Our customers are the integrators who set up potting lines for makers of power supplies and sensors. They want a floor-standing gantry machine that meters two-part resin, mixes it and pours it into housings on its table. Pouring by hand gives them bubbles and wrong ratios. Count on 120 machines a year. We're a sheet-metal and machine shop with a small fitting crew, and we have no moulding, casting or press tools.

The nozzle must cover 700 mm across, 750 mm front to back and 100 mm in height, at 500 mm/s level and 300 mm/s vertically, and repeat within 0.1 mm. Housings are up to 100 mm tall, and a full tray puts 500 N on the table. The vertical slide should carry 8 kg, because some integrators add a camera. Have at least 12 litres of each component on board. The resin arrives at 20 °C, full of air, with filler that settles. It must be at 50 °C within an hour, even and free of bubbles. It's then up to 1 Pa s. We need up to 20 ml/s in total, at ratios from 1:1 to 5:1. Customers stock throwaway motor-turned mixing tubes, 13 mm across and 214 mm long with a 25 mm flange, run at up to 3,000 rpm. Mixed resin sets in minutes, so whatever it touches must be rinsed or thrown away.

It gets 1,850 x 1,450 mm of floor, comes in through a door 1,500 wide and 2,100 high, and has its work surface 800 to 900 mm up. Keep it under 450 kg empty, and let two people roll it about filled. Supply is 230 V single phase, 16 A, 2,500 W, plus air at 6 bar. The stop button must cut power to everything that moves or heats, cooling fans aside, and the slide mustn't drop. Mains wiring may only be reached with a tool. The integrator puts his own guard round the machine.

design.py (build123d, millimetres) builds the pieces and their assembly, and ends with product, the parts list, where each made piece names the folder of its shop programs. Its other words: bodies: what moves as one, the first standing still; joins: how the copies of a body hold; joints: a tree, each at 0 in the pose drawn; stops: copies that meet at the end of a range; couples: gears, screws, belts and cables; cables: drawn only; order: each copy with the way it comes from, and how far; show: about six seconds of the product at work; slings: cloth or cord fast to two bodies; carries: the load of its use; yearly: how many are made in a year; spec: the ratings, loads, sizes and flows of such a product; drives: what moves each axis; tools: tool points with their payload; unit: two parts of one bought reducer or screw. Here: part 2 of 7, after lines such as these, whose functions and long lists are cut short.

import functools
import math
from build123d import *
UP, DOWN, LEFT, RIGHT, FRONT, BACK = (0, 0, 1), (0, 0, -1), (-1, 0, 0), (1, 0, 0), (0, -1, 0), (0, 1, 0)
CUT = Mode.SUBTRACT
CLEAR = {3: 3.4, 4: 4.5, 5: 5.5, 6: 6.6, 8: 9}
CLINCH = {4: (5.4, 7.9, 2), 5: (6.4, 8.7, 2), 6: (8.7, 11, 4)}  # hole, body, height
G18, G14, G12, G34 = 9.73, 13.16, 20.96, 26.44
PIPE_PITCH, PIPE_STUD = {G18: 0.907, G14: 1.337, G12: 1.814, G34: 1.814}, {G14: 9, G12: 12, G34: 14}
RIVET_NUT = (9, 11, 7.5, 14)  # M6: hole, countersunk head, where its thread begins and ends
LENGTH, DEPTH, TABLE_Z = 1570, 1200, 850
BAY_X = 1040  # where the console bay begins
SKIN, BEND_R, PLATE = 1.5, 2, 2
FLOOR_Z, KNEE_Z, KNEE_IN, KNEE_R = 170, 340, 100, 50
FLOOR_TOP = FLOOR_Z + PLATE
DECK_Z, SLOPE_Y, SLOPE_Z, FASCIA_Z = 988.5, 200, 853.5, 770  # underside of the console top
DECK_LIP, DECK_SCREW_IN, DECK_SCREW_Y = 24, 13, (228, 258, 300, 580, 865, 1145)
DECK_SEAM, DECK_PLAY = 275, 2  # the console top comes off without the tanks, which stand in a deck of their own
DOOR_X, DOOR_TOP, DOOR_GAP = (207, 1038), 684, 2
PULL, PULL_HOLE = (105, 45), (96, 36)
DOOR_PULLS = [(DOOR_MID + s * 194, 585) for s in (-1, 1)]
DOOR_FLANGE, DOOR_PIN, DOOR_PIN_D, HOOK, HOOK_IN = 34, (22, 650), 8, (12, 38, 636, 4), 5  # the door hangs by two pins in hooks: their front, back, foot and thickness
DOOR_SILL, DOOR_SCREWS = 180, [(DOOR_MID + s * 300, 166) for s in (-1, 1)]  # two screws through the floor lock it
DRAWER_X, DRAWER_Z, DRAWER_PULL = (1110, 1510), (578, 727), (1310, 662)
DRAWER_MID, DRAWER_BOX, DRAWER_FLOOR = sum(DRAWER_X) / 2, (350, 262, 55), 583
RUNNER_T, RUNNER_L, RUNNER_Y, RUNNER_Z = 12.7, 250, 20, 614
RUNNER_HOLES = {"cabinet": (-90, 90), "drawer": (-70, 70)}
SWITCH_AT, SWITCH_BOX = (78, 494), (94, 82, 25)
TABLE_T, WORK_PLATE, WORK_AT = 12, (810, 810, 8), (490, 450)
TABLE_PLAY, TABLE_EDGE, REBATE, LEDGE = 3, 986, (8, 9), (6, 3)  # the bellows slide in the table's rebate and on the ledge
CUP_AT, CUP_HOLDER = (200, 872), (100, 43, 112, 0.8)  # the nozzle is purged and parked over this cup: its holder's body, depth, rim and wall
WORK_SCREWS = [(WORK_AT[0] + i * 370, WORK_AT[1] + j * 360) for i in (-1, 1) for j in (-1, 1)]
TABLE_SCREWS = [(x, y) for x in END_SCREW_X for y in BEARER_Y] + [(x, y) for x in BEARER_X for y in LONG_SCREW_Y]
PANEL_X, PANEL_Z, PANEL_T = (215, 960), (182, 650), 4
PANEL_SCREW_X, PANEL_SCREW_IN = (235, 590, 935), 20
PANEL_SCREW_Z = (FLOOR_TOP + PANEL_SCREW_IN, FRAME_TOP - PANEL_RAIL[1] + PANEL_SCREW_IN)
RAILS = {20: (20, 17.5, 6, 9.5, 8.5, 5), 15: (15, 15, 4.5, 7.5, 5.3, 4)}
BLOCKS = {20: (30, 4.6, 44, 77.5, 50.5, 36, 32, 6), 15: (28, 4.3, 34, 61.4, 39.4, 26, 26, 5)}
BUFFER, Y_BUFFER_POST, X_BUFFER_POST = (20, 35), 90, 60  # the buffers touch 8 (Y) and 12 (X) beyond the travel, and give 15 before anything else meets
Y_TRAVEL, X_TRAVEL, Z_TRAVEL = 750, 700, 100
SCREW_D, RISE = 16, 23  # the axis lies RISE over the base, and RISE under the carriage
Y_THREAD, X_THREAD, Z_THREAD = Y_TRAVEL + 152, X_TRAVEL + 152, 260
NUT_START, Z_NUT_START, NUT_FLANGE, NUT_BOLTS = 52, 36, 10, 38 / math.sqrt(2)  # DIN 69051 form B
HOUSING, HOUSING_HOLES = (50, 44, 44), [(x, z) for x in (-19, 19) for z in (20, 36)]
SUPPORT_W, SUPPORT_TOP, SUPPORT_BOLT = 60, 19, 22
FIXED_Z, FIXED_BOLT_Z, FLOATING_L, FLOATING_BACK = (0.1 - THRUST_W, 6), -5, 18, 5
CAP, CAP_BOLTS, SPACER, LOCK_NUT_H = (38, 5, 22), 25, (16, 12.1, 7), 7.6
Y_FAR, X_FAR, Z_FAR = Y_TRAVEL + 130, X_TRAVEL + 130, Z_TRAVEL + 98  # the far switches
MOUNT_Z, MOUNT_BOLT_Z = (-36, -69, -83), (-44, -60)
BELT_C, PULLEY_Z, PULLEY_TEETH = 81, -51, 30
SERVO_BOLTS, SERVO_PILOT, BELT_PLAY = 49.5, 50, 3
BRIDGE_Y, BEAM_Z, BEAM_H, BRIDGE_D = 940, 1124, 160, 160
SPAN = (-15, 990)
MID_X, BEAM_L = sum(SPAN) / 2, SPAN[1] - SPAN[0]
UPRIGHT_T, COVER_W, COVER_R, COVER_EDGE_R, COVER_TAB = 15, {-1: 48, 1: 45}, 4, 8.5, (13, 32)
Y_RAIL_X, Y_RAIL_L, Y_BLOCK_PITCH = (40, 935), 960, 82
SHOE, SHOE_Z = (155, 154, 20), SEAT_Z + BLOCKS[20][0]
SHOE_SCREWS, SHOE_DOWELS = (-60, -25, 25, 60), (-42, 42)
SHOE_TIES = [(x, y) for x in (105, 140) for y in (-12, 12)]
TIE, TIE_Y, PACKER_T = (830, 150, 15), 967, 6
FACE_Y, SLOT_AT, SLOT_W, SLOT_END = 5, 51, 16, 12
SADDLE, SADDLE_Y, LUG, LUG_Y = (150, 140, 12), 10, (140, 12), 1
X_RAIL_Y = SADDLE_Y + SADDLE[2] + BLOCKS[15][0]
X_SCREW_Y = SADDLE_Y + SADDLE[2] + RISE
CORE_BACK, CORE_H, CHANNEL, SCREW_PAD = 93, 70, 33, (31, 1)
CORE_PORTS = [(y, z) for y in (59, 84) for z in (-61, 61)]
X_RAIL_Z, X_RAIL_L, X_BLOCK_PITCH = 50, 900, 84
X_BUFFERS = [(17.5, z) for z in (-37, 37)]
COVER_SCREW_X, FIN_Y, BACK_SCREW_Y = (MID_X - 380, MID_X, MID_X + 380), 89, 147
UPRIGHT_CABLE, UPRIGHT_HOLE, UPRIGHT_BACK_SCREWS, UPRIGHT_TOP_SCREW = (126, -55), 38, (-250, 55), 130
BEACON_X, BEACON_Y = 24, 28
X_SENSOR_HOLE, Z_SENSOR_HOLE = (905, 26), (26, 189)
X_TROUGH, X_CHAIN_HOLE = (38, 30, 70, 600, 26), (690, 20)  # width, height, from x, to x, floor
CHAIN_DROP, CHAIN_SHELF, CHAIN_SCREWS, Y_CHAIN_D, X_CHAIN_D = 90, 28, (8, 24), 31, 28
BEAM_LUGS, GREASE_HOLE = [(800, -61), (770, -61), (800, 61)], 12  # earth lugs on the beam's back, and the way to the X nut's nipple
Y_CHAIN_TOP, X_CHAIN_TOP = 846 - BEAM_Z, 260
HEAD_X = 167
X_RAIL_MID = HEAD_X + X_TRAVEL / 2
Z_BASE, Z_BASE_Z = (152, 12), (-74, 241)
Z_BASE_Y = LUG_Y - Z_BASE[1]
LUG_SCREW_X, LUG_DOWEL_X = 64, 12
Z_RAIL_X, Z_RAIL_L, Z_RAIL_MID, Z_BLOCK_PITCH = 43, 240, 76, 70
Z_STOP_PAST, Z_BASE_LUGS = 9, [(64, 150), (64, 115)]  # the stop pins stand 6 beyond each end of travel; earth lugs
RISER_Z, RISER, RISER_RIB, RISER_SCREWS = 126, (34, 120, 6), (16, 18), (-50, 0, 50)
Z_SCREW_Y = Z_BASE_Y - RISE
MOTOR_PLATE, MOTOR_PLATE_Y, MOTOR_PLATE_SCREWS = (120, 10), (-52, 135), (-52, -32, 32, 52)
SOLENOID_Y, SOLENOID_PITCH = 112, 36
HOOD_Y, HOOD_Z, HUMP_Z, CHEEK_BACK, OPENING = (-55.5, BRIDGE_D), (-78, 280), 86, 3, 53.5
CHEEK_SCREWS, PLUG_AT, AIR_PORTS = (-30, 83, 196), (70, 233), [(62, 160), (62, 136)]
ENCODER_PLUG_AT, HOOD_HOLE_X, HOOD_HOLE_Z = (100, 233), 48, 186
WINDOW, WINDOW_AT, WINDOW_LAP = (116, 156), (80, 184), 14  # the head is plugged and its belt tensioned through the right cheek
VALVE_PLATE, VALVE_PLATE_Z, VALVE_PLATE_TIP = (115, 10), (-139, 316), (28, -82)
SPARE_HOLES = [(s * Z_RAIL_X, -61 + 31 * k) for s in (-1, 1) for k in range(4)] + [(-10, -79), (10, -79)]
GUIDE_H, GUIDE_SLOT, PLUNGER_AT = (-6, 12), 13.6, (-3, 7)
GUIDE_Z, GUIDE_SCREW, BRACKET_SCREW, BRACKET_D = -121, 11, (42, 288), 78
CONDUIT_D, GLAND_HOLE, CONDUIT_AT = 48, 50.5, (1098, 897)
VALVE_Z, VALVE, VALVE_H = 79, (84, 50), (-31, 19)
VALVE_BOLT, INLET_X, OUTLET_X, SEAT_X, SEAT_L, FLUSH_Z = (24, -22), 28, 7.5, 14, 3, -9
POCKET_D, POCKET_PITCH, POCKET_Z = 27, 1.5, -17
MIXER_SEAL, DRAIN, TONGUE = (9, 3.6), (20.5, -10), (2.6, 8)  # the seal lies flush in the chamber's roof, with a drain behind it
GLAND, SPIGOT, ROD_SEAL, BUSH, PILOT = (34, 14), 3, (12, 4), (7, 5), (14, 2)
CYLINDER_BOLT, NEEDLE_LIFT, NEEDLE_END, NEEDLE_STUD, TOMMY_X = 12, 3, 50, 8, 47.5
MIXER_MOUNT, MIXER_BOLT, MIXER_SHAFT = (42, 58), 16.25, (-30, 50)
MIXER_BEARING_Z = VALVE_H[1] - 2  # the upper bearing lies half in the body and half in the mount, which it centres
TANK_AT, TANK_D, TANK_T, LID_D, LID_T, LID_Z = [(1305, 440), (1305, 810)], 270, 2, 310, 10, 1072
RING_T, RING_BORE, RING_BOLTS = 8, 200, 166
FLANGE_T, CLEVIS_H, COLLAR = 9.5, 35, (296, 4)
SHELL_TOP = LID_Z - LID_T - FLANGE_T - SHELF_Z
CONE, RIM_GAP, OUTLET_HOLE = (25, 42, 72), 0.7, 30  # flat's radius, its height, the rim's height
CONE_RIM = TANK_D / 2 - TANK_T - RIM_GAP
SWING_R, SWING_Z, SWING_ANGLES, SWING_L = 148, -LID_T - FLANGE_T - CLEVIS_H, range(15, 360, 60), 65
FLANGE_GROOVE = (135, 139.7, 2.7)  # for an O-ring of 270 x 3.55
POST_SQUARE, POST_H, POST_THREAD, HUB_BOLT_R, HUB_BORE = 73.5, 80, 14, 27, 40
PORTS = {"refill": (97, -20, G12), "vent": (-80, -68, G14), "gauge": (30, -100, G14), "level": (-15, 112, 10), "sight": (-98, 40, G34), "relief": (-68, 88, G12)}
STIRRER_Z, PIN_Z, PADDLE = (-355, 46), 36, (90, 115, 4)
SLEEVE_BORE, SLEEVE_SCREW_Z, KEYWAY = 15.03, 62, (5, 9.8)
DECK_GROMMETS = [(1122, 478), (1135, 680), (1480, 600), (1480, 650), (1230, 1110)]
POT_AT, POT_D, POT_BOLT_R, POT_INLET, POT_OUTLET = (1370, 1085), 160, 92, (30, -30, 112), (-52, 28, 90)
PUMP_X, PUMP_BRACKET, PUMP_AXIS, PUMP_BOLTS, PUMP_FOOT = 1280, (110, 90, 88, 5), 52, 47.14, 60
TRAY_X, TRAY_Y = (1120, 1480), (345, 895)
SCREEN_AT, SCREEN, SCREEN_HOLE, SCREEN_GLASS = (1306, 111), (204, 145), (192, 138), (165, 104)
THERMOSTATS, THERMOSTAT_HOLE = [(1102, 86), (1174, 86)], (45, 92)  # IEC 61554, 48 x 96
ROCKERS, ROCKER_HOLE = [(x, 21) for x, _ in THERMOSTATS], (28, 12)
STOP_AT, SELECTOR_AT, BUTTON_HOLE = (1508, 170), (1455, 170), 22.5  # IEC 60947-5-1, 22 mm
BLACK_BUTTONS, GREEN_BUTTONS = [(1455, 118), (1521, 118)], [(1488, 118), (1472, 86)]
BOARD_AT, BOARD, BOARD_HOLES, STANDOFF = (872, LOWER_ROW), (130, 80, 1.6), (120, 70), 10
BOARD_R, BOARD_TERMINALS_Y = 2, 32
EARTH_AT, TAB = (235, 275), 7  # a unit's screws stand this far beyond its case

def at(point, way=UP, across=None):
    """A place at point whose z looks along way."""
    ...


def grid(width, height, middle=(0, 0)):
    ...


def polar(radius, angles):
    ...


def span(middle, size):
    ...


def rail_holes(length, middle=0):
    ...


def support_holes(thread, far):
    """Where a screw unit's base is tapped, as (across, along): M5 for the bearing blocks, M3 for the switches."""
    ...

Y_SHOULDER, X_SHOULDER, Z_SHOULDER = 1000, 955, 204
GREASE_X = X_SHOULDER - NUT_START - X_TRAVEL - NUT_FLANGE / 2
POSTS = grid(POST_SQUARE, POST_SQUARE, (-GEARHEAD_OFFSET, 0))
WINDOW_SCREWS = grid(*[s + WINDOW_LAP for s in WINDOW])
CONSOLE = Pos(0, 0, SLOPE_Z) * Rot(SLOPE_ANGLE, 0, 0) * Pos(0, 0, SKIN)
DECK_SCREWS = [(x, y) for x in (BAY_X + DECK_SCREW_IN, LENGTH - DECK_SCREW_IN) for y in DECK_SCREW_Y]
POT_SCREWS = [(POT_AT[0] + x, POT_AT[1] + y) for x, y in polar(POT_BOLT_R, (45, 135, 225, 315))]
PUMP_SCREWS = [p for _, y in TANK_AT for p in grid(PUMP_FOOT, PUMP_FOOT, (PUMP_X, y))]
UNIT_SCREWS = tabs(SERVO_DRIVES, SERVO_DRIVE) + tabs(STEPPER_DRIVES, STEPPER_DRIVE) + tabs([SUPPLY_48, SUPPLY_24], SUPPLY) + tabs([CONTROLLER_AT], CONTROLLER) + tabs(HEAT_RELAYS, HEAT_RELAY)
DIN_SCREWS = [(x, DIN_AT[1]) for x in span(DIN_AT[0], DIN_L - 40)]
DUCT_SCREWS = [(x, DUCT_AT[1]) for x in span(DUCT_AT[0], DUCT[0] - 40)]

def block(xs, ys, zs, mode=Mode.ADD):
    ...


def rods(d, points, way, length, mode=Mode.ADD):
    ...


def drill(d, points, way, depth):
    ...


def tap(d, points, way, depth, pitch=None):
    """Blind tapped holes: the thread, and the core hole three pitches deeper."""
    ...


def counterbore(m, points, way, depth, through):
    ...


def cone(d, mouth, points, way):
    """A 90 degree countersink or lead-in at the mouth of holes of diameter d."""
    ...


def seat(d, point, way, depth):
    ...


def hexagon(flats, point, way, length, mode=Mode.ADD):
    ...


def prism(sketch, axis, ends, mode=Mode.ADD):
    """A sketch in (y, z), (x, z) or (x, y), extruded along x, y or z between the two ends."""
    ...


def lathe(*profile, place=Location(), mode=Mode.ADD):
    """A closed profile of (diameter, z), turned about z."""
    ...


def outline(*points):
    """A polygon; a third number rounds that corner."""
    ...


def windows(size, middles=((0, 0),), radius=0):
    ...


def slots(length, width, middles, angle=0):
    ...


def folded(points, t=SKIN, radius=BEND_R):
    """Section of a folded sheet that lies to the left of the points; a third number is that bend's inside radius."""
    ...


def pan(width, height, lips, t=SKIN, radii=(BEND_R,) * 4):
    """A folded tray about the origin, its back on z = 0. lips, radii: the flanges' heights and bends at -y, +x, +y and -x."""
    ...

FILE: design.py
def make_door():
    sill = KNEE_IN * (KNEE_Z - FLOOR_TOP) / (KNEE_Z - FLOOR_Z)
    turn, low, lift = BEND_R + SKIN, KNEE_Z + 40, 16  # lift: room to take it off its hooks
    with BuildPart() as sheet:
        prism(folded([(0, DOOR_TOP), (0, KNEE_Z, KNEE_R), (sill, FLOOR_TOP), (DOOR_SILL, FLOOR_TOP)]), "x", DOOR_X)
        for x in DOOR_X:
            block(span(x, 2 * turn + 3), (0, SKIN), (low - 2, DOOR_TOP), CUT)
        prism(folded([(DOOR_X[0], DOOR_FLANGE), (DOOR_X[0], 0), (DOOR_X[1], 0), (DOOR_X[1], DOOR_FLANGE)]), "z", (low, DOOR_TOP))
        prism(outline((turn, DOOR_TOP), (turn + lift, DOOR_TOP - lift), (DOOR_FLANGE, DOOR_TOP - lift), (DOOR_FLANGE, DOOR_TOP)), "x", DOOR_X, CUT)
        prism(windows(PULL_HOLE, DOOR_PULLS, 1), "y", (0, SKIN), CUT)
        drill(CLINCH[6][0], [(x, y, FLOOR_TOP) for x, y in DOOR_SCREWS], UP, SKIN)
        drill(DOOR_PIN_D + 0.1, [(DOOR_X[0], *DOOR_PIN)], RIGHT, DOOR_X[1] - DOOR_X[0])  # the pins are plug-welded in these, and ground flush
    return sheet.part


def make_drawer_front():
    with BuildPart() as sheet:
        add(pan(DRAWER_X[1] - DRAWER_X[0], DRAWER_Z[1] - DRAWER_Z[0], [14] * 4))
        prism(windows(PULL_HOLE, [(0, sum(DRAWER_Z) / 2 - DRAWER_PULL[1])], 1), "z", (0, SKIN), CUT)
    return sheet.part


def make_drawer_box():
    width, depth, height = DRAWER_BOX
    middle = RUNNER_Y + RUNNER_L / 2 - SKIN - depth / 2
    with BuildPart() as sheet:
        add(pan(width, depth, [0, height, height, height], PLATE))
        drill(CLINCH[4][0], [(-width / 2, middle + y, RUNNER_Z - DRAWER_FLOOR) for y in RUNNER_HOLES["drawer"]], RIGHT, width)
    return sheet.part


def make_switch_box():
    with BuildPart() as sheet:
        add(pan(*SWITCH_BOX[:2], [SWITCH_BOX[2]] * 4))
        drill(BUTTON_HOLE, [(0, 0, 0)], UP, SKIN)
    return sheet.part


def deck_lip(y, way):
    """Turns a deck's edge at y down, between the walls' flanges. The sheet lies toward way."""
    ends, top = (BAY_X + DECK_LIP + 5, LENGTH - DECK_LIP - 5), DECK_Z + SKIN
    block((ends[0] - 2, ends[1] + 2), (y, y + way * (BEND_R + SKIN + 1.5)), (DECK_Z, top), CUT)
    prism(folded([(y + way * 10, top), (y, top), (y, top - 15)][::way]), "x", ends)


def make_console_top():
    with BuildPart() as sheet:
        prism(folded([(0, FASCIA_Z), (0, SLOPE_Z), (SLOPE_Y, DECK_Z), (DECK_SEAM - 0.5, DECK_Z)]), "x", (BAY_X, LENGTH))
        deck_lip(DECK_SEAM - 0.5, -1)
        with BuildSketch(Plane(CONSOLE)):
            for size, middles in ((SCREEN_HOLE, [SCREEN_AT]), (THERMOSTAT_HOLE, THERMOSTATS), (ROCKER_HOLE, ROCKERS)):
                with Locations(*middles):
                    Rectangle(*size)
            with Locations(STOP_AT, SELECTOR_AT, *BLACK_BUTTONS, *GREEN_BUTTONS):
                Circle(BUTTON_HOLE / 2)
        extrude(amount=-SKIN, mode=CUT)
        drill(CLEAR[4], [(x, y, DECK_Z) for x, y in DECK_SCREWS if y < DECK_SEAM], UP, SKIN)
    return sheet.part


def make_tank_deck():
    with BuildPart() as sheet:
        prism(folded([(DECK_SEAM + 0.5, DECK_Z), (DEPTH + DECK_PLAY, DECK_Z), (DEPTH + DECK_PLAY, DECK_Z - 22)]), "x", (BAY_X, LENGTH))
        deck_lip(DECK_SEAM + 0.5, 1)
        for d, middles in ((TANK_D + 8, TANK_AT), (POT_D + 2, [POT_AT]), (GLAND_HOLE, [CONDUIT_AT]), (CLEAR[5], DECK_SCREWS), (CLINCH[5][0], POT_SCREWS), (24, DECK_GROMMETS)):
            drill(d, [(x, y, DECK_Z) for x, y in middles if y > DECK_SEAM], UP, SKIN)
    return sheet.part


def make_table():
    edge = SKIN + TABLE_PLAY
    with BuildPart() as plate:
        block((edge, TABLE_EDGE), (edge, DEPTH - edge), (-TABLE_T, 0))
        block((TABLE_EDGE - REBATE[0], TABLE_EDGE), (0, DEPTH), (-REBATE[1], 0), CUT)
        drill(CUP_HOLDER[0] + 0.4, [(*CUP_AT, 0)], DOWN, TABLE_T)
        drill(CLEAR[6], [(x, y, 0) for x, y in TABLE_SCREWS], DOWN, TABLE_T)
        cone(CLEAR[6], 13.44, [(x, y, 0) for x, y in TABLE_SCREWS], DOWN)
        drill(6, [(x, y, 0) for x, y in WORK_SCREWS], DOWN, TABLE_T)
    return plate.part


def make_work_plate():
    screws = [(x - WORK_AT[0], y - WORK_AT[1], WORK_PLATE[2]) for x, y in WORK_SCREWS]
    with BuildPart() as plate:
        prism(windows(WORK_PLATE[:2], radius=6), "z", (0, WORK_PLATE[2]))
        drill(CLEAR[6], screws, DOWN, WORK_PLATE[2])
        cone(CLEAR[6], 13.44, screws, DOWN)
        drill(CUP_HOLDER[2] + 6, [(CUP_AT[0] - WORK_AT[0], CUP_AT[1] - WORK_AT[1], 0)], UP, WORK_PLATE[2])
    return plate.part


# ---- Screw units, shared by the three axes ----
def make_fixed_block():
    with BuildPart() as body:
        block(span(0, SUPPORT_W), (-RISE, SUPPORT_TOP), FIXED_Z)
        drill(CAP[2], [(0, 0, 0)], UP, FIXED_Z[1])
        seat(28, (0, 0, FIXED_Z[0]), UP, -FIXED_Z[0])  # two 7001 bearings, H7
        tap(4, [(x, y, FIXED_Z[0]) for x, y in grid(CAP_BOLTS, CAP_BOLTS)], UP, 9)
        counterbore(5, [(x, SUPPORT_TOP, FIXED_BOLT_Z) for x in span(0, 2 * SUPPORT_BOLT)], FRONT, 6, RISE + SUPPORT_TOP)
    return body.part


def make_bearing_cap():
    with BuildPart() as cap:
        prism(windows((CAP[0], CAP[0]), radius=4), "z", (-CAP[1], 0))
        drill(CAP[2], [(0, 0, 0)], DOWN, CAP[1])
        drill(CLEAR[4], [(x, y, 0) for x, y in grid(CAP_BOLTS, CAP_BOLTS)], DOWN, CAP[1])
    return cap.part


def make_bearing_spacer():
    outer, bore, length = SPACER
    with BuildPart() as ring:
        lathe((bore, 0), (outer, 0), (outer, length), (bore, length))
    return ring.part


def make_floating_block():
    with BuildPart() as body:
        block(span(0, SUPPORT_W), (-RISE, SUPPORT_TOP), (0, FLOATING_L))
        seat(26, (0, 0, 0), UP, FLOATING_L)  # a 6000 bearing, H7
        counterbore(5, [(x, SUPPORT_TOP, FLOATING_L / 2) for x in span(0, 2 * SUPPORT_BOLT)], FRONT, 6, RISE + SUPPORT_TOP)
    return body.part


def make_nut_housing():
    width, height, length = HOUSING
    with BuildPart() as body:
        block(span(0, width), (RISE - height, RISE), (0, length))
        seat(28.5, (0, 0, 0), UP, length)  # the ball nut floats into line before its screws are tightened
        tap(5, [(x, y, 0) for x, y in grid(NUT_BOLTS, NUT_BOLTS)], UP, 12)
        tap(5, [(x, RISE, z) for x, z in HOUSING_HOLES], FRONT, 13)
    return body.part


def make_nut_packer():
    width, _, length = HOUSING
    with BuildPart() as plate:
        block(span(0, width + 6), (RISE, RISE + PACKER_T), span(length - 16, 30))
        drill(CLEAR[5], [(x, RISE, z) for x, z in HOUSING_HOLES], BACK, PACKER_T)
    return plate.part


def make_y_motor_mount():
    toe, wall, face = MOUNT_Z
    with BuildPart() as body:
        block(span(0, 64), span(0, 64), (face, wall))
        block(span(0, 64), (-RISE, 7 - RISE), (wall, toe))
        seat(SERVO_PILOT, (0, 0, face), UP, 4)
        drill(31.5, [(0, 0, face)], UP, wall - face)
        tap(5, [(x, y, face) for x, y in grid(SERVO_BOLTS, SERVO_BOLTS)], UP, 9)
        drill(CLEAR[5], [(x, -RISE, z) for x in span(0, 2 * SUPPORT_BOLT) for z in MOUNT_BOLT_Z], BACK, 7)
    return body.part


# ---- Bridge ----
def shoe_block_holes():
    return [p for y in span(0, Y_BLOCK_PITCH) for p in grid(BLOCKS[20][6], BLOCKS[20][5], (Y_RAIL_X[0] - SPAN[0], y))]


def make_bridge_foot():
    length, width, t = SHOE
    with BuildPart() as plate:
        block((0, length), span(0, width), (0, t))
        counterbore(5, [(x, y, t) for x, y in shoe_block_holes()], DOWN, 5.2, t)
        counterbore(6, [(x, y, t) for x, y in SHOE_TIES], DOWN, 7, t)
        tap(6, [(0, y, t / 2) for y in SHOE_SCREWS], RIGHT, 17)
        drill(5, [(0, y, t / 2) for y in SHOE_DOWELS], RIGHT, 10)  # dowels, H7
        for s in (-1, 1):
            tap(6, [(Y_RAIL_X[0] - SPAN[0], s * width / 2, t / 2)], (0, -s, 0), 12)  # buffers
    return plate.part


def tie_nut_holes():
    return [(x, Y_SHOULDER - NUT_START - NUT_FLANGE - z - TIE_Y) for x, z in HOUSING_HOLES]


def make_cross_member():
    length, width, t = TIE
    with BuildPart() as bar:
        block(span(0, length), span(0, width), (-t, 0))
        drill(6, [(s * (BEAM_L / 2 - x), BRIDGE_Y + BRIDGE_D / 2 + y - TIE_Y, 0) for s in (-1, 1) for x, y in SHOE_TIES], DOWN, t)
        drill(CLEAR[5], [(x, y, 0) for x, y in tie_nut_holes()], DOWN, t)
    return bar.part


def motor_slots(middle, angle):
    """A 60 mm servo's pilot and screws, drawn out along the belt to tension it."""
    return slots(SERVO_PILOT + 0.2 + BELT_PLAY, SERVO_PILOT + 0.2, [middle], angle) + slots(CLEAR[5] + BELT_PLAY, CLEAR[5], grid(SERVO_BOLTS, SERVO_BOLTS, middle), angle)


def make_upright():
    foot, top, back = SHOE_Z - BEAM_Z, BEAM_H / 2 - SKIN, BRIDGE_D - SKIN
    with BuildPart() as plate:
        block((0, UPRIGHT_T), (2, back), (foot, top))
        drill(CLEAR[6], [(0, BRIDGE_D / 2 + y, foot + SHOE[2] / 2) for y in SHOE_SCREWS] + [(0, y, z) for y, z in CORE_PORTS], RIGHT, UPRIGHT_T)
        drill(5, [(0, BRIDGE_D / 2 + y, foot + SHOE[2] / 2) for y in SHOE_DOWELS], RIGHT, UPRIGHT_T)  # dowels, H7
        drill(16, [(0, X_SCREW_Y, 0)], RIGHT, UPRIGHT_T)
        drill(UPRIGHT_HOLE, [(0, *UPRIGHT_CABLE)], RIGHT, UPRIGHT_T)
        drill(6, [(0, y, z) for y, z in X_BUFFERS], RIGHT, UPRIGHT_T)
        tap(4, [(UPRIGHT_T, BRIDGE_D / 2, Y_CHAIN_TOP - z) for z in CHAIN_SCREWS], LEFT, 9)
        prism(motor_slots((X_SCREW_Y + BELT_C, 0), 0), "x", (0, UPRIGHT_T), CUT)
        tap(4, [(UPRIGHT_T / 2, back, z) for z in UPRIGHT_BACK_SCREWS], FRONT, 9)
        tap(4, [(UPRIGHT_T / 2, UPRIGHT_TOP_SCREW, top)], DOWN, 9)
    return plate.part


def upright_cover(side):
    """side: 1 for the right cover, which is open below for the cables; -1 for the left. x runs from the upright's inner face."""
    width, low, high = COVER_W[side], (SHOE_Z - 4 if side < 0 else TABLE_Z - 5) - BEAM_Z, BEAM_H / 2
    with BuildPart() as sheet:
        add(at((side * width, BRIDGE_D / 2, (low + high) / 2), (-side, 0, 0), (0, -side, 0)) * pan(BRIDGE_D, high - low, [width * (side < 0), width, width, width], SKIN, (COVER_R, COVER_EDGE_R) * 2))
        drill(CLEAR[4], [(side * UPRIGHT_T / 2, BRIDGE_D, z) for z in UPRIGHT_BACK_SCREWS], FRONT, SKIN)
        drill(CLEAR[4], [(side * UPRIGHT_T / 2, UPRIGHT_TOP_SCREW, high)], DOWN, SKIN)
        if side > 0:
            drill(12.5, [(BEACON_X, BEACON_Y, high)], DOWN, SKIN)
        else:
            for ends in ((0, SKIN), (BRIDGE_D - SKIN, BRIDGE_D)):  # tabs hide the foot
                block((0, COVER_TAB[0]), ends, (low + SKIN + 0.2, low + COVER_TAB[1]))
    return sheet.part


def make_left_cover():
    return upright_cover(-1)


def make_right_cover():
    return upright_cover(1)


def beam_section(stock=0):
    """The rails' seats and ledges and the screw's pad are milled in one setting. stock."""
    pad, face, fin, ledge = X_SCREW_Y + RISE, X_RAIL_Y - stock, BEAM_H / 2 - SKIN, X_RAIL_Z + RAILS[15][0] / 2
    half = [(pad - stock, SCREW_PAD[0]), (pad + SCREW_PAD[1], SCREW_PAD[0]), (pad + SCREW_PAD[1], CHANNEL, 1), (face, CHANNEL), (face, ledge - stock), (X_RAIL_Y - 3, ledge - stock), (X_RAIL_Y - 3, ledge + 4), (X_RAIL_Y + 2, CORE_H), (2 * FIN_Y - CORE_BACK, CORE_H, 1), (2 * FIN_Y - CORE_BACK, fin), (CORE_BACK, fin)]
    void = [(60, 38, 2), (88, 38, 2), (88, 53, 2), (77, 53, 2), (77, 65, 2), (66, 65, 2), (66, 53, 2), (60, 53, 2)]
    flip = lambda points: [(p[0], -p[1], *p[2:]) for p in points[::-1]]
    return outline(*half, *flip(half)) - outline(*void) - outline(*flip(void)) - windows((12, 66), [(82, 0)], 2)


def make_beam():
    blocks, switches = support_holes(X_THREAD, X_FAR)
    with BuildPart() as bar:
        prism(beam_section(), "x", SPAN)
        for x, way in zip(SPAN, (RIGHT, LEFT)):
            tap(6, [(x, y, z) for y, z in CORE_PORTS], way, 17)
        drill(4, [(x, X_RAIL_Y, z) for x in rail_holes(X_RAIL_L, X_RAIL_MID) for z in span(0, 2 * X_RAIL_Z)], BACK, 12)
        tap(4, [(x, CORE_BACK, z) for x, z in BEAM_LUGS], FRONT, 9)
        drill(5, [(X_SHOULDER - z, X_SCREW_Y + RISE, u) for u, z in blocks], BACK, 8)
        drill(3, [(X_SHOULDER - z, X_SCREW_Y + RISE, u) for u, z in switches], BACK, 8)
        drill(12, [(X_SENSOR_HOLE[0], X_SCREW_Y + RISE, X_SENSOR_HOLE[1])], BACK, CORE_BACK)
        drill(GREASE_HOLE, [(GREASE_X, X_SCREW_Y + RISE, 0)], BACK, CORE_BACK)
        for s, way in ((1, DOWN), (-1, UP)):
            tap(4, [(x, FIN_Y, s * (BEAM_H / 2 - SKIN)) for x in COVER_SCREW_X], way, 9)
    return bar.part


def make_beam_cover():
    half = BEAM_H / 2
    with BuildPart() as sheet:
        prism(folded([(BRIDGE_D, half), (FACE_Y, half), (FACE_Y, -half), (BRIDGE_D, -half)]), "x", (SPAN[0] + 0.3, SPAN[1] - 0.3))
        prism(windows((BEAM_L - 2 * SLOT_END, SLOT_W), [(MID_X, z) for z in span(0, 2 * SLOT_AT)], 2), "y", (FACE_Y, FACE_Y + SKIN), CUT)
        drill(CLEAR[4], [(x, y, half) for x in COVER_SCREW_X for y in (FIN_Y, BACK_SCREW_Y)], DOWN, BEAM_H)
    return sheet.part


def make_beam_back():
    half = BEAM_H / 2 - SKIN
    with BuildPart() as sheet:
        prism(folded([(BRIDGE_D - 23, -half), (BRIDGE_D, -half), (BRIDGE_D, half), (BRIDGE_D - 23, half)]), "x", (SPAN[0] + 0.3, SPAN[1] - 0.3))
        drill(CLINCH[4][0], [(x, BACK_SCREW_Y, half) for x in COVER_SCREW_X], DOWN, 2 * half)
        drill(36, [(X_CHAIN_HOLE[0], BRIDGE_D, X_CHAIN_HOLE[1])], FRONT, SKIN)
        drill(GREASE_HOLE, [(GREASE_X, BRIDGE_D, 0)], FRONT, SKIN)
    return sheet.part


def make_x_trough():
    width, height, start, end, _ = X_TROUGH
    with BuildPart() as sheet:
        prism(folded([(0, height / 2), (0, 0), (width, 0), (width, height / 2)]), "x", (0, end - start))
    return sheet.part


def make_chain_bracket():
    with BuildPart() as sheet:
        prism(folded([(0, 0), (0, -CHAIN_DROP), (CHAIN_SHELF, -CHAIN_DROP)], PLATE), "x", span(0, 30))
        prism(slots(8, 3, [(0, y) for y in (12, 22)]), "z", (-CHAIN_DROP, PLATE - CHAIN_DROP), CUT)  # for cable ties
        drill(CLEAR[4], [(0, 0, -z) for z in CHAIN_SCREWS], BACK, PLATE)
    return sheet.part


# ---- Carriage and slide ----
def saddle_block_holes():
    return [p for middle in grid(X_BLOCK_PITCH, 2 * X_RAIL_Z) for p in grid(*BLOCKS[15][5:7], middle)]


def saddle_nut_holes():
    return [(X_SHOULDER - NUT_START - X_TRAVEL - NUT_FLANGE - z - HEAD_X, u) for u, z in HOUSING_HOLES]


LUG_DOWELS = [(-LUG_DOWEL_X, -SLOT_AT), (LUG_DOWEL_X, SLOT_AT)]


def make_saddle():
    width, height, t = SADDLE
    with BuildPart() as plate:
        prism(windows((width, height), radius=4), "y", (SADDLE_Y, SADDLE_Y + t))
        prism(windows(LUG, [(0, z) for z in span(0, 2 * SLOT_AT)], 2), "y", (LUG_Y, SADDLE_Y))
        counterbore(4, [(x, SADDLE_Y, z) for x, z in saddle_block_holes()], BACK, 4.4, t)
        counterbore(5, [(x, SADDLE_Y, z) for x, z in saddle_nut_holes()], BACK, 5.5, t)
        tap(5, [(x, LUG_Y, z) for x, z in grid(2 * LUG_SCREW_X, 2 * SLOT_AT)], BACK, 12)
        drill(5, [(x, LUG_Y, z) for x, z in LUG_DOWELS], BACK, 10)  # dowels, H7
    return plate.part


def make_z_base():
    blocks, switches = support_holes(Z_THREAD, Z_FAR)
    width, t = Z_BASE
    with BuildPart() as plate:
        block(span(0, width), (Z_BASE_Y, LUG_Y), Z_BASE_Z)
        counterbore(5, [(x, Z_BASE_Y, z) for x, z in grid(2 * LUG_SCREW_X, 2 * SLOT_AT)], BACK, 5.5, t)
        drill(5, [(x, Z_BASE_Y, z) for x, z in LUG_DOWELS], BACK, t)  # dowels, H7
        drill(4, [(x, Z_BASE_Y, z) for x in span(0, 2 * Z_RAIL_X) for z in rail_holes(Z_RAIL_L, Z_RAIL_MID)] + [(x, Z_BASE_Y, z) for x, z in Z_BASE_LUGS], BACK, t)
        drill(5, [(u, Z_BASE_Y, Z_SHOULDER - z) for u, z in blocks] + [(Z_RAIL_X, Z_BASE_Y, z) for z in span(Z_RAIL_MID, Z_RAIL_L + 2 * Z_STOP_PAST)], BACK, t)
        drill(3, [(u, Z_BASE_Y, Z_SHOULDER - z) for u, z in switches], BACK, t)
        drill(12, [(Z_SENSOR_HOLE[0], Z_BASE_Y, Z_SENSOR_HOLE[1])], BACK, t)
        tap(5, [(x, Z_BASE_Y + t / 2, Z_BASE_Z[1]) for x in MOTOR_PLATE_SCREWS], DOWN, 12)
        for s, way in ((-1, RIGHT), (1, LEFT)):
            tap(4, [(s * width / 2, Z_BASE_Y + t / 2, z) for z in CHEEK_SCREWS], way, 9)
    return plate.part


def make_z_motor_plate():
    width, t = MOTOR_PLATE
    with BuildPart() as plate:
        prism(windows((width, MOTOR_PLATE_Y[1] - MOTOR_PLATE_Y[0]), [(0, sum(MOTOR_PLATE_Y) / 2)], 6), "z", (0, t))
        drill(16, [(0, Z_SCREW_Y, 0)], UP, t)
        prism(motor_slots((0, Z_SCREW_Y + BELT_C), 90), "z", (0, t), CUT)
        drill(CLEAR[5], [(x, Z_BASE_Y + Z_BASE[1] / 2, 0) for x in MOTOR_PLATE_SCREWS], UP, t)
        drill(CLEAR[4], [(x, SOLENOID_Y, 0) for x in span(0, SOLENOID_PITCH)], UP, t)
    return plate.part


def riser_block_holes():
    return [p for z in span(0, Z_BLOCK_PITCH) for p in grid(*BLOCKS[15][5:7], (0, z))]


def make_riser():
    width, length, t = RISER
    with BuildPart() as bar:
        block(span(0, width), span(0, length), (0, t))
        block(span(0, RISER_RIB[0]), span(0, length), (t, RISER_RIB[1]))
        drill(CLEAR[4], [(x, y, 0) for x, y in riser_block_holes()], UP, t)
        tap(5, [(0, y, RISER_RIB[1]) for y in RISER_SCREWS], DOWN, 13)
    return bar.part


def cheek(side):
    """A side of the Z housing: -1 the left, 1 the right."""
    outer, turn = side * (Z_BASE[0] / 2 + SKIN), HOOD_Y[0] + BEND_R + SKIN
    lip = [(side * OPENING, HOOD_Y[0]), (outer, HOOD_Y[0]), (outer, turn + 5)]
    with BuildPart() as sheet:
        prism(outline((turn, HOOD_Z[0]), (CHEEK_BACK, HOOD_Z[0]), (CHEEK_BACK, HUMP_Z, 3), (HOOD_Y[1], HUMP_Z), (HOOD_Y[1], HOOD_Z[1], BEND_R + SKIN), (turn, HOOD_Z[1])), "x", (outer, outer - side * SKIN))
        prism(folded(lip[::side]), "z", HOOD_Z)
        drill(CLEAR[4], [(outer, Z_BASE_Y + Z_BASE[1] / 2, z) for z in CHEEK_SCREWS], (-side, 0, 0), SKIN)
        if side < 0:
            drill(16.2, [(outer, *PLUG_AT), (outer, *ENCODER_PLUG_AT)], RIGHT, SKIN)
            drill(12.5, [(outer, y, z) for y, z in AIR_PORTS], RIGHT, SKIN)
        else:
            prism(windows(WINDOW, [WINDOW_AT], 12), "x", (outer - SKIN, outer), CUT)
            drill(CLINCH[4][0], [(outer, WINDOW_AT[0] + y, WINDOW_AT[1] + z) for y, z in WINDOW_SCREWS], LEFT, SKIN)
    return sheet.part


def make_left_cheek():
    return cheek(-1)


def make_right_cheek():
    return cheek(1)


def make_cheek_cover():
    with BuildPart() as sheet:
        prism(windows([s + 2 * WINDOW_LAP for s in WINDOW], radius=6), "z", (0, SKIN))
        drill(CLEAR[4], [(x, y, 0) for x, y in WINDOW_SCREWS], UP, SKIN)
    return sheet.part


def make_hood():
    with BuildPart() as sheet:
        prism(folded([(HOOD_Y[1], HUMP_Z), (HOOD_Y[1], HOOD_Z[1]), (HOOD_Y[0], HOOD_Z[1]), (HOOD_Y[0], Z_SHOULDER - 8)]), "x", span(0, Z_BASE[0]))
        for s in (-1, 1):
            block((s * (OPENING - 0.3), s * Z_BASE[0]), (HOOD_Y[0], HOOD_Y[0] + BEND_R + SKIN + 0.8), HOOD_Z, CUT)
        drill(36, [(HOOD_HOLE_X, HOOD_Y[1], HOOD_HOLE_Z)], FRONT, SKIN)
        drill(CLINCH[4][0], [(0, HOOD_Y[1], X_CHAIN_TOP - z) for z in CHAIN_SCREWS], FRONT, SKIN)
    return sheet.part


def plate_screws():
    risers = [(x, RISER_Z + z) for x in span(0, 2 * Z_RAIL_X) for z in RISER_SCREWS]
    return risers + [(x, Z_SHOULDER - Z_NUT_START - NUT_FLANGE - z) for x, z in HOUSING_HOLES]


def make_valve_plate():
    (width, t), (low, high), (tip, waist) = VALVE_PLATE, VALVE_PLATE_Z, VALVE_PLATE_TIP
    with BuildPart() as plate:
        prism(outline((-tip, low, 4), (tip, low, 4), (width / 2, waist, 4), (width / 2, high), (-width / 2, high), (-width / 2, waist, 4)), "y", (0, t))
        counterbore(5, [(x, 0, z) for x, z in plate_screws()], BACK, 5.2, t)
        drill(5, [(x, 0, z) for x, z in SPARE_HOLES + [(s * VALVE_BOLT[0], VALVE_Z + VALVE_BOLT[1]) for s in (-1, 1)] + [(s * BRACKET_SCREW[0], BRACKET_SCREW[1]) for s in (-1, 1)]], BACK, t)
        drill(4, [(x, 0, GUIDE_Z) for x in span(0, 2 * GUIDE_SCREW)], BACK, t)
    return plate.part


def make_conduit_bracket():
    width, drop = VALVE_PLATE[0], 42
    with BuildPart() as sheet:
        add(pan(width, BRACKET_D, [drop, drop, 0, drop], PLATE))
        prism(outline((BRACKET_D / 2, 15), (BRACKET_D / 2, drop), (0, drop)), "x", span(0, width), CUT)
        drill(GLAND_HOLE, [(0, 0, 0)], UP, PLATE)
        drill(CLEAR[5], [(x, -BRACKET_D / 2, VALVE_PLATE_Z[1] - BRACKET_SCREW[1]) for x in span(0, 2 * BRACKET_SCREW[0])], BACK, PLATE)
    return sheet.part


def make_tube_guide():
    """A used mixing tube is pulled out to the front, past two ball plungers."""
    side = GUIDE_SLOT / 2
    with BuildPart() as body:
        prism(outline((-16, VALVE[1] / 2), (-16, -12, 2), (16, -12, 2), (16, VALVE[1] / 2)), "z", GUIDE_H)
        drill(GUIDE_SLOT, [(0, 0, GUIDE_H[0])], UP, GUIDE_H[1] - GUIDE_H[0])
        prism(outline((-side, 0), (-side, -8), (-side - 0.6, -12), (side + 0.6, -12), (side, -8), (side, 0)), "z", GUIDE_H, CUT)
        drill(CLEAR[4], [(x, -12, 0) for x in span(0, 2 * GUIDE_SCREW)], BACK, 40)
        drill(4, [(-16, *PLUNGER_AT)], RIGHT, 32)
    return body.part


# ---- Mixing valve ----
def make_valve_body():
    (width, depth), (low, high) = VALVE, VALVE_H
    with BuildPart() as body:
        block(span(0, width), span(0, depth), VALVE_H)
        drill(POCKET_D, [(0, 0, low)], UP, 11)
        drill(POCKET_D - POCKET_PITCH, [(0, 0, low)], UP, POCKET_Z - low)
        drill(MIXER_SEAL[0], [(0, 0, POCKET_Z)], UP, MIXER_SEAL[1])  # H7
        drill(5.3, [(0, 0, high)], DOWN, high - POCKET_Z)
        drill(7, [(0, 0, high)], DOWN, high - DRAIN[1] + 1)
        seat(16, (0, 0, high), DOWN, high - MIXER_BEARING_Z + 5)  # two 625 bearings, H7
        drill(12, [(0, 0, MIXER_BEARING_Z - 5)], DOWN, 1)
        drill(3, [(0, depth / 2, DRAIN[1])], FRONT, depth / 2)  # a weeping seal drains to the underside, well below the bearings
        drill(3, [(0, DRAIN[0], low)], UP, DRAIN[1] - low)
        drill(3.5, [(x, 0, POCKET_Z) for x in span(0, 2 * OUTLET_X)], UP, -POCKET_Z)
        for s, way in ((-1, RIGHT), (1, LEFT)):
            mouth, inlet = (s * width / 2, 0, 0), (s * INLET_X, -depth / 2, 0)
            seat(ROD_SEAL[0], mouth, way, ROD_SEAL[1] + SPIGOT)  # the rod seal and the gland's spigot, H7
            drill(8, [mouth], way, width / 2 - SEAT_X + SEAT_L)  # the needle seat, H7
            drill(4, [mouth], way, width / 2 - OUTLET_X + 1.5)
            tap(4, [(s * width / 2, s * k * CYLINDER_BOLT, k * CYLINDER_BOLT) for k in (-1, 1)], way, 8)
            tap(G14, [inlet], BACK, 10, PIPE_PITCH[G14])
            drill(7, [inlet], BACK, depth / 2)
        tap(4, [(k * MIXER_BOLT, k * MIXER_BOLT, high) for k in (-1, 1)], DOWN, 9)
        tap(5, [(0, -depth / 2, FLUSH_Z)], BACK, 7)
        drill(3, [(0, -depth / 2, FLUSH_Z)], BACK, depth / 2 - OUTLET_X + 1)
        drill(2.5, [(0, -OUTLET_X, POCKET_Z)], UP, FLUSH_Z - POCKET_Z)  # the flush comes out of the roof, beside the seal's lip
        counterbore(5, [(x, -depth / 2, VALVE_BOLT[1]) for x in span(0, 2 * VALVE_BOLT[0])], BACK, 8.5, depth)
    return body.part


def make_needle_seat():
    with BuildPart() as ring:
        lathe((4, 0), (8.08, 0), (8.08, SEAT_L - 0.6), (7.4, SEAT_L), (4, SEAT_L))
    return ring.part


def make_gland_plate():
    """Its spigot centres it in the valve body; it carries the needle's guide bush, and centres the cylinder."""
    side, t = GLAND
    with BuildPart() as plate:
        prism(windows((side, side), radius=3), "z", (0, t))
        lathe((0, 0), (ROD_SEAL[0] - 0.03, 0), (ROD_SEAL[0] - 0.03, 0.4 - SPIGOT), (ROD_SEAL[0] - 0.8, -SPIGOT), (0, -SPIGOT))
        drill(BUSH[0], [(0, 0, -SPIGOT)], UP, BUSH[1])  # H7
        drill(10, [(0, 0, t)], DOWN, t + SPIGOT - BUSH[1])
        seat(PILOT[0] + 0.1, (0, 0, t), DOWN, PILOT[1] + 0.3)
        drill(3, [(0, -side / 2, TOMMY_X - VALVE[0] / 2)], BACK, side / 2)  # a weeping seal drains here, not into the cylinder
        drill(CLEAR[4], [(k * CYLINDER_BOLT, k * CYLINDER_BOLT, 0) for k in (-1, 1)], UP, t)
    return plate.part


def make_needle():
    slope = 2 * math.tan(math.radians(30))  # the cone seals on the edge of the 4 mm seat
    with BuildPart() as pin:
        lathe((0, SEAT_X - 2), (4 - 2 * slope, SEAT_X - 2), (5, SEAT_X + 1 / slope), (5, NEEDLE_END), (3, NEEDLE_END), (3, NEEDLE_END + 1.5), (4, NEEDLE_END + 1.5), (4, NEEDLE_END + NEEDLE_STUD - 0.5), (3, NEEDLE_END + NEEDLE_STUD), (0, NEEDLE_END + NEEDLE_STUD))
        drill(2, [(0, -2.5, TOMMY_X)], BACK, 5)  # a pin holds it here while it is tightened in its rod
    return pin.part


def make_mixer_mount():
    side, height = MIXER_MOUNT
    with BuildPart() as body:
        prism(windows((side, side), radius=3), "z", (0, height))
        seat(16, (0, 0, 0), UP, MIXER_BEARING_Z + 5 - VALVE_H[1])  # a 625 bearing, H7
        drill(12, [(0, 0, 0)], UP, 8)
        seat(30, (0, 0, height), DOWN, 3)  # the servo's pilot
        drill(24, [(0, 0, height)], DOWN, height - 8)
        prism(windows((16, 32), [(0, 33)], 5.5), "y", (-side / 2, 0), CUT)
        drill(CLEAR[4], [(k * MIXER_BOLT, k * MIXER_BOLT, 0) for k in (-1, 1)], UP, height)
    return body.part


def make_mixer_shaft():
    low, high = MIXER_SHAFT
    with BuildPart() as shaft:
        lathe((0, low), (4, low), (5, low + 0.5), (5, high - 0.5), (4, high), (0, high))
        for s in (-1, 1):  # the tongue drives the mixing element either way round, and lets it drop off with its tube
            block(span(0, 5), (s * TONGUE[0] / 2, s * 2.5), (low, low + TONGUE[1]), CUT)
    return shaft.part


def make_mixer_nut():
    core = POCKET_D - 1.8
    with BuildPart() as nut:
        lathe((20.4, 0), (core, 0), (core, -1.5), (POCKET_D, -2.4), (POCKET_D, -11), (core, -11), (core, -14), (33, -14), (34, -14.5), (34, -23.5), (33, -24), (20.4, -24))
    return nut.part


# ---- Tanks and stirrers ----
def make_tank_shell():
    with BuildPart() as shell:
        lathe((TANK_D - 2 * TANK_T, RING_T), (TANK_D, RING_T), (TANK_D, SHELL_TOP), (TANK_D - 2 * TANK_T, SHELL_TOP))
    return shell.part


def make_tank_bottom():
    flat, low, high = CONE
    with BuildPart() as dish:
        revolve(Plane.XZ * folded([(CONE_RIM, high), (flat, low, 6), (OUTLET_HOLE / 2, low)], TANK_T), Axis.Z)
    return dish.part


def make_tank_outlet():
    with BuildPart() as boss:
        lathe((G34, -20), (37, -20), (38, -19.5), (38, 0), (OUTLET_HOLE - 0.2, 0), (OUTLET_HOLE - 0.2, TANK_T), (G34, TANK_T))
    return boss.part


def make_tank_foot_ring():
    with BuildPart() as ring:
        lathe((RING_BORE, 0), (TANK_D, 0), (TANK_D, RING_T), (RING_BORE, RING_T))
        drill(8, [(x, y, 0) for x, y in grid(RING_BOLTS, RING_BOLTS)], UP, RING_T)
    return ring.part


def slotted_disc():
    with BuildSketch() as disc:
        Circle(LID_D / 2)
        with PolarLocations(SWING_R + 10, len(SWING_ANGLES), SWING_ANGLES[0]):
            SlotOverall(20 + CLEAR[8], CLEAR[8], mode=CUT)
    return disc.sketch


def make_tank_flange():
    """Faced and grooved once it is welded to its shell."""
    inner, outer, deep = FLANGE_GROOVE
    with BuildPart() as ring:
        prism(slotted_disc(), "z", (0, FLANGE_T))
        drill(TANK_D - 8, [(0, 0, 0)], UP, FLANGE_T)
        lathe((2 * inner, FLANGE_T - deep), (2 * outer, FLANGE_T - deep), (2 * outer, FLANGE_T), (2 * inner, FLANGE_T), mode=CUT)
    return ring.part


def make_clevis():
    """Its cheeks stand under the flange, so that the bolt's pull doesn't bend the shell."""
    back = TANK_D / 2 - SWING_R
    with BuildPart() as body:
        block((back, 9), span(0, 20), (-9, CLEVIS_H))
        block((back + 3.5, 9), span(0, 9.6), (-9, CLEVIS_H), CUT)
        drill(8, [(0, -10, 0)], BACK, 20)  # the pin, H7
    return body.part

def make_tank_lid():
    with BuildPart() as lid:
        prism(slotted_disc(), "z", (-LID_T, 0))
        seat(HUB_BORE, (0, 0, 0), DOWN, LID_T)
        drill(CLEAR[5], [(x, y, 0) for x, y in polar(HUB_BOLT_R, range(0, 360, 90))], DOWN, LID_T)
        drill(CLEAR[6], [(x, y, 0) for x, y in POSTS], DOWN, LID_T)
        for x, y, d in PORTS.values():  # the pipe threads are made up with sealant
            drill(d, [(x, y, 0)], DOWN, LID_T)
    return lid.part


def make_stirrer_hub():
    with BuildPart() as hub:  # a 15 x 26 x 7 seal on a shoulder, two 6002 bearings above it, N7
        lathe((22, -10), (38.9, -10), (39.9, -9), (39.9, -7), (36, -7), (36, -3.7), (39.9, -3.7), (39.9, 0), (64, 0), (65, 0.5), (65, 5.5), (64, 6), (44, 6), (44, 25.5), (43, 26),
              (33, 26), (31.98, 25.5), (31.98, 8), (27, 8), (26, 7.5), (26, 0.5), (22, 0.5))
        drill(5, [(x, y, 0) for x, y in polar(HUB_BOLT_R, range(0, 360, 90))], UP, 6)
    return hub.part


def make_stirrer_post():
    with BuildPart() as post:
        lathe((0, 0), (15, 0), (16, 0.5), (16, POST_H - 0.5), (15, POST_H), (0, POST_H))
        tap(6, [(0, 0, 0)], UP, POST_THREAD)
        tap(6, [(0, 0, POST_H)], DOWN, POST_THREAD)
    return post.part


def make_stirrer_shaft():
    low, high = STIRRER_Z
    with BuildPart() as shaft:
        lathe((0, low), (15, low), (15, high - 1), (14, high), (0, high))
        drill(5, [(0, -8, PIN_Z)], BACK, 16)
    return shaft.part


def make_stirrer_sleeve():
    with BuildPart() as sleeve:
        lathe((SLEEVE_BORE, 26), (19, 26), (19, 28), (27, 28), (28, 28.5), (28, 73.5), (27, 74), (SLEEVE_BORE, 74))
        block((0, KEYWAY[1]), span(0, KEYWAY[0]), (26, 74), CUT)  # keyway to DIN 6885
        drill(5, [(0, -14, PIN_Z)], BACK, 28)
        drill(5, [(-14, 0, SLEEVE_SCREW_Z)], RIGHT, 8)
    return sleeve.part


def make_paddle():
    reach, height, t = PADDLE
    with BuildPart() as blade:
        prism(outline((7.5, 0), (reach, 22, 8), (reach, height, 6), (reach - 25, height, 6), (reach - 25, 45, 8), (7.5, 32)), "y", span(0, t))
    return blade.part


# ---- Pumps and controls ----
def make_pump_bracket():
    length, width, height, t = PUMP_BRACKET
    with BuildPart() as sheet:
        prism(folded([(-length / 2, height), (-length / 2, 0), (length / 2, 0), (length / 2, height)], t, t), "y", span(0, width))
        drill(38.4, [(-length / 2, 0, PUMP_AXIS)], RIGHT, length)  # NEMA 23 pilot and bolt square
        drill(5, [(-length / 2, y, z) for y, z in grid(PUMP_BOLTS, PUMP_BOLTS, (0, PUMP_AXIS))], RIGHT, length)
        drill(CLEAR[6], [(x, y, 0) for x, y in grid(PUMP_FOOT, PUMP_FOOT)], UP, t)
    return sheet.part


def make_drip_tray():
    # the corners are welded shut, and the pump brackets are bedded on sealant
    with BuildPart() as sheet:
        add(pan(TRAY_X[1] - TRAY_X[0], TRAY_Y[1] - TRAY_Y[0], [15] * 4))
        drill(CLEAR[6], [(x - sum(TRAY_X) / 2, y - sum(TRAY_Y) / 2, 0) for x, y in PUMP_SCREWS], UP, SKIN)
    return sheet.part


def make_backplate():
    with BuildPart() as sheet:
        prism(windows([b - a for a, b in (PANEL_X, PANEL_Z)], [(sum(PANEL_X) / 2, sum(PANEL_Z) / 2)], 5), "z", (-PANEL_T, 0))
        drill(CLEAR[6], [(x, z, 0) for x in PANEL_SCREW_X for z in PANEL_SCREW_Z], DOWN, PANEL_T)
        drill(4, [(x, z, 0) for x, z in UNIT_SCREWS + DIN_SCREWS + DUCT_SCREWS + [EARTH_AT]], DOWN, PANEL_T)
        drill(3, [(x, z, 0) for x, z in grid(*BOARD_HOLES, BOARD_AT)], DOWN, PANEL_T)
    return sheet.part


def make_interface_board():
    with BuildPart() as board:
        prism(windows(BOARD[:2], radius=BOARD_R), "z", (0, BOARD[2]))
        drill(3.2, [(x, y, 0) for x, y in grid(*BOARD_HOLES)], UP, BOARD[2])
    return board.part


# ---- Standard parts ----
@functools.cache
def make_screw(standard, d, length):
    key = {"ISO4762": {3: 2.5, 4: 3, 5: 4, 6: 5, 8: 6}, "ISO4026": {3: 1.5, 4: 2, 5: 2.5}}.get(standard, {3: 2, 4: 2.5, 5: 3, 6: 4})[d]
    tip = [(0, -length), (0.76 * d, -length), (d, 0.12 * d - length)]
    head = {3: 5.5, 4: 7, 5: 8.5, 6: 10, 8: 13}[d]
    crown = {
        "ISO4762": [(d, 0), (head, 0), (head, 0.9 * d), (head - 0.16 * d, d), (0, d)],
        "ISO7380": [(d, 0), (1.9 * d, 0), (1.9 * d, 0.08 * d), (1.72 * d, 0.22 * d), (1.3 * d, 0.42 * d), (0.78 * d, 0.55 * d), (0, 0.55 * d)],
        "ISO10642": [(d, -0.62 * d), (2.24 * d, 0), (0, 0)],
        "ISO4026": [(d, 0), (0, 0)],
    }[standard]
    with BuildPart() as screw:
        lathe(*tip, *crown)
        hexagon(key, (0, 0, crown[-1][1]), DOWN, 0.45 * d, CUT)
    return screw.part


@functools.cache
def make_nut(d, flats, height):
    with BuildPart() as nut:
        hexagon(flats, (0, 0, 0), UP, height)
        drill(d, [(0, 0, 0)], UP, height)
    return nut.part


@functools.cache
def make_ring(bore, outer, height):
    """A washer, or a ring of a bearing, or a lip seal."""
    with BuildPart() as ring:
        lathe((bore, 0), (outer, 0), (outer, height), (bore, height))
    return ring.part


def make_inner_ring(bore, outer, width):
    return make_ring(bore, bore + 0.32 * (outer - bore), width)


def make_outer_ring(bore, outer, width):
    return make_ring(bore + 0.32 * (outer - bore) + 0.1, outer, width)


@functools.cache
def make_clinch_nut(d):
    shank, body, height = CLINCH[d]
    with BuildPart() as nut:
        lathe((d, -0.9), (shank, -0.9), (shank, 0), (body, 0), (body, height), (d, height))
    return nut.part


@functools.cache
def make_pin(d, length):
    with BuildPart() as pin:
        lathe((0, 0), (0.8 * d, 0), (d, 0.1 * d), (d, length - 0.1 * d), (0.8 * d, length), (0, length))
    return pin.part


@functools.cache
def make_o_ring(bore, cord):
    with BuildPart() as ring:
        Torus((bore + cord) / 2, cord / 2)
    return ring.part


@functools.cache
def make_e_clip(groove, t):
    with BuildPart() as clip:
        lathe((groove, 0), (2 * groove, 0), (2 * groove, t), (groove, t))
        block((0, groove + 1), span(0, 0.875 * groove), (0, t), CUT)
    return clip.part


@functools.cache
def make_rivet_nut():
    hole, head, neck, length = RIVET_NUT
    with BuildPart() as nut:
        lathe((7.2, 0), (head, 0), (hole, (hole - head) / 2), (hole, 0.4 - length), (hole - 0.8, -length), (6, -length), (6, -neck), (7.2, -neck))
    return nut.part


@functools.cache
def make_weld_stud(length):
    with BuildPart() as stud:
        lathe((0, 0), (5.5, 0), (5.5, 1), (4, 1), (4, length - 0.4), (3.2, length), (0, length))
    return stud.part


@functools.cache
def make_lock_nut():
    with BuildPart() as nut:
        lathe((12, 0), (21, 0), (21, LOCK_NUT_H), (12, LOCK_NUT_H))
        with PolarLocations(10.5, 4):
            Box(3, 3, 20, mode=CUT)
    return nut.part


@functools.cache
def make_standoff():
    with BuildPart() as post:
        hexagon(5.5, (0, 0, 0), UP, STANDOFF)
        rods(3, [(0, 0, 0)], DOWN, 6)
        drill(3, [(0, 0, STANDOFF)], DOWN, 7)
    return post.part


@functools.cache
def make_earth_lug():
    with BuildPart() as lug:
        prism(slots(16.5, 8.5, [(0, 4)], 90), "z", (0, 0.8))
        rods(5, [(0, 9, 2.5)], BACK, 10)
        drill(4.3, [(0, 0, 0)], UP, 0.8)
    return lug.part


@functools.cache
def make_stop_pin():
    with BuildPart() as pin:
        lathe((0, -8), (5, -8), (5, 0), (11, 0), (11, 18), (0, 18))
        hexagon(4, (0, 0, 18), DOWN, 4, CUT)
    return pin.part


@functools.cache
def make_buffer():
    d, length = BUFFER
    with BuildPart() as body:
        lathe((0, 2), (d, 2), (d, length - 4), (d - 6, length), (0, length))
    return body.part


@functools.cache
def make_buffer_base():
    with BuildPart() as base:
        lathe((0, -10), (6, -10), (6, 0), (BUFFER[0], 0), (BUFFER[0], 2), (0, 2))
    return base.part


@functools.cache
def make_buffer_post(length):
    with BuildPart() as post:
        hexagon(17, (0, 0, 0), UP, length)
        rods(6, [(0, 0, 0)], DOWN, 10)
        drill(6, [(0, 0, length)], DOWN, 14)
    return post.part


@functools.cache
def make_grease_nipple(d):
    """DIN 71412 B; the head leans toward y."""
    with BuildPart() as nipple:
        rods(d, [(0, 0, 0)], DOWN, 4.5)
        hexagon(d + 2, (0, 0, 0), UP, 7)
        lathe((0, 0), (4.8, 0), (4.8, 6), (6.5, 7), (6.5, 8.5), (4, 11), (0, 11), place=at((0, 0, 4), (0, 1, 1)))
    return nipple.part


def make_blanking_plug():
    with BuildPart() as plug:
        lathe((0, -SKIN - 3), (GREASE_HOLE - 1, -SKIN - 3), (GREASE_HOLE + 1.2, -SKIN - 0.5), (GREASE_HOLE + 1.2, -SKIN), (GREASE_HOLE, -SKIN), (GREASE_HOLE, 0), (GREASE_HOLE + 5, 0), (GREASE_HOLE + 4, 1.5), (0, 1.5))
    return plug.part


def make_cable_bush():
    with BuildPart() as bush:
        lathe((UPRIGHT_HOLE - 4, 1.5), (UPRIGHT_HOLE + 4, 1.5), (UPRIGHT_HOLE + 4, 0), (UPRIGHT_HOLE + 0.3, 0), (UPRIGHT_HOLE + 0.3, 1 - UPRIGHT_T), (UPRIGHT_HOLE - 1, -UPRIGHT_T), (UPRIGHT_HOLE - 4, 2 - UPRIGHT_T))
    return bush.part
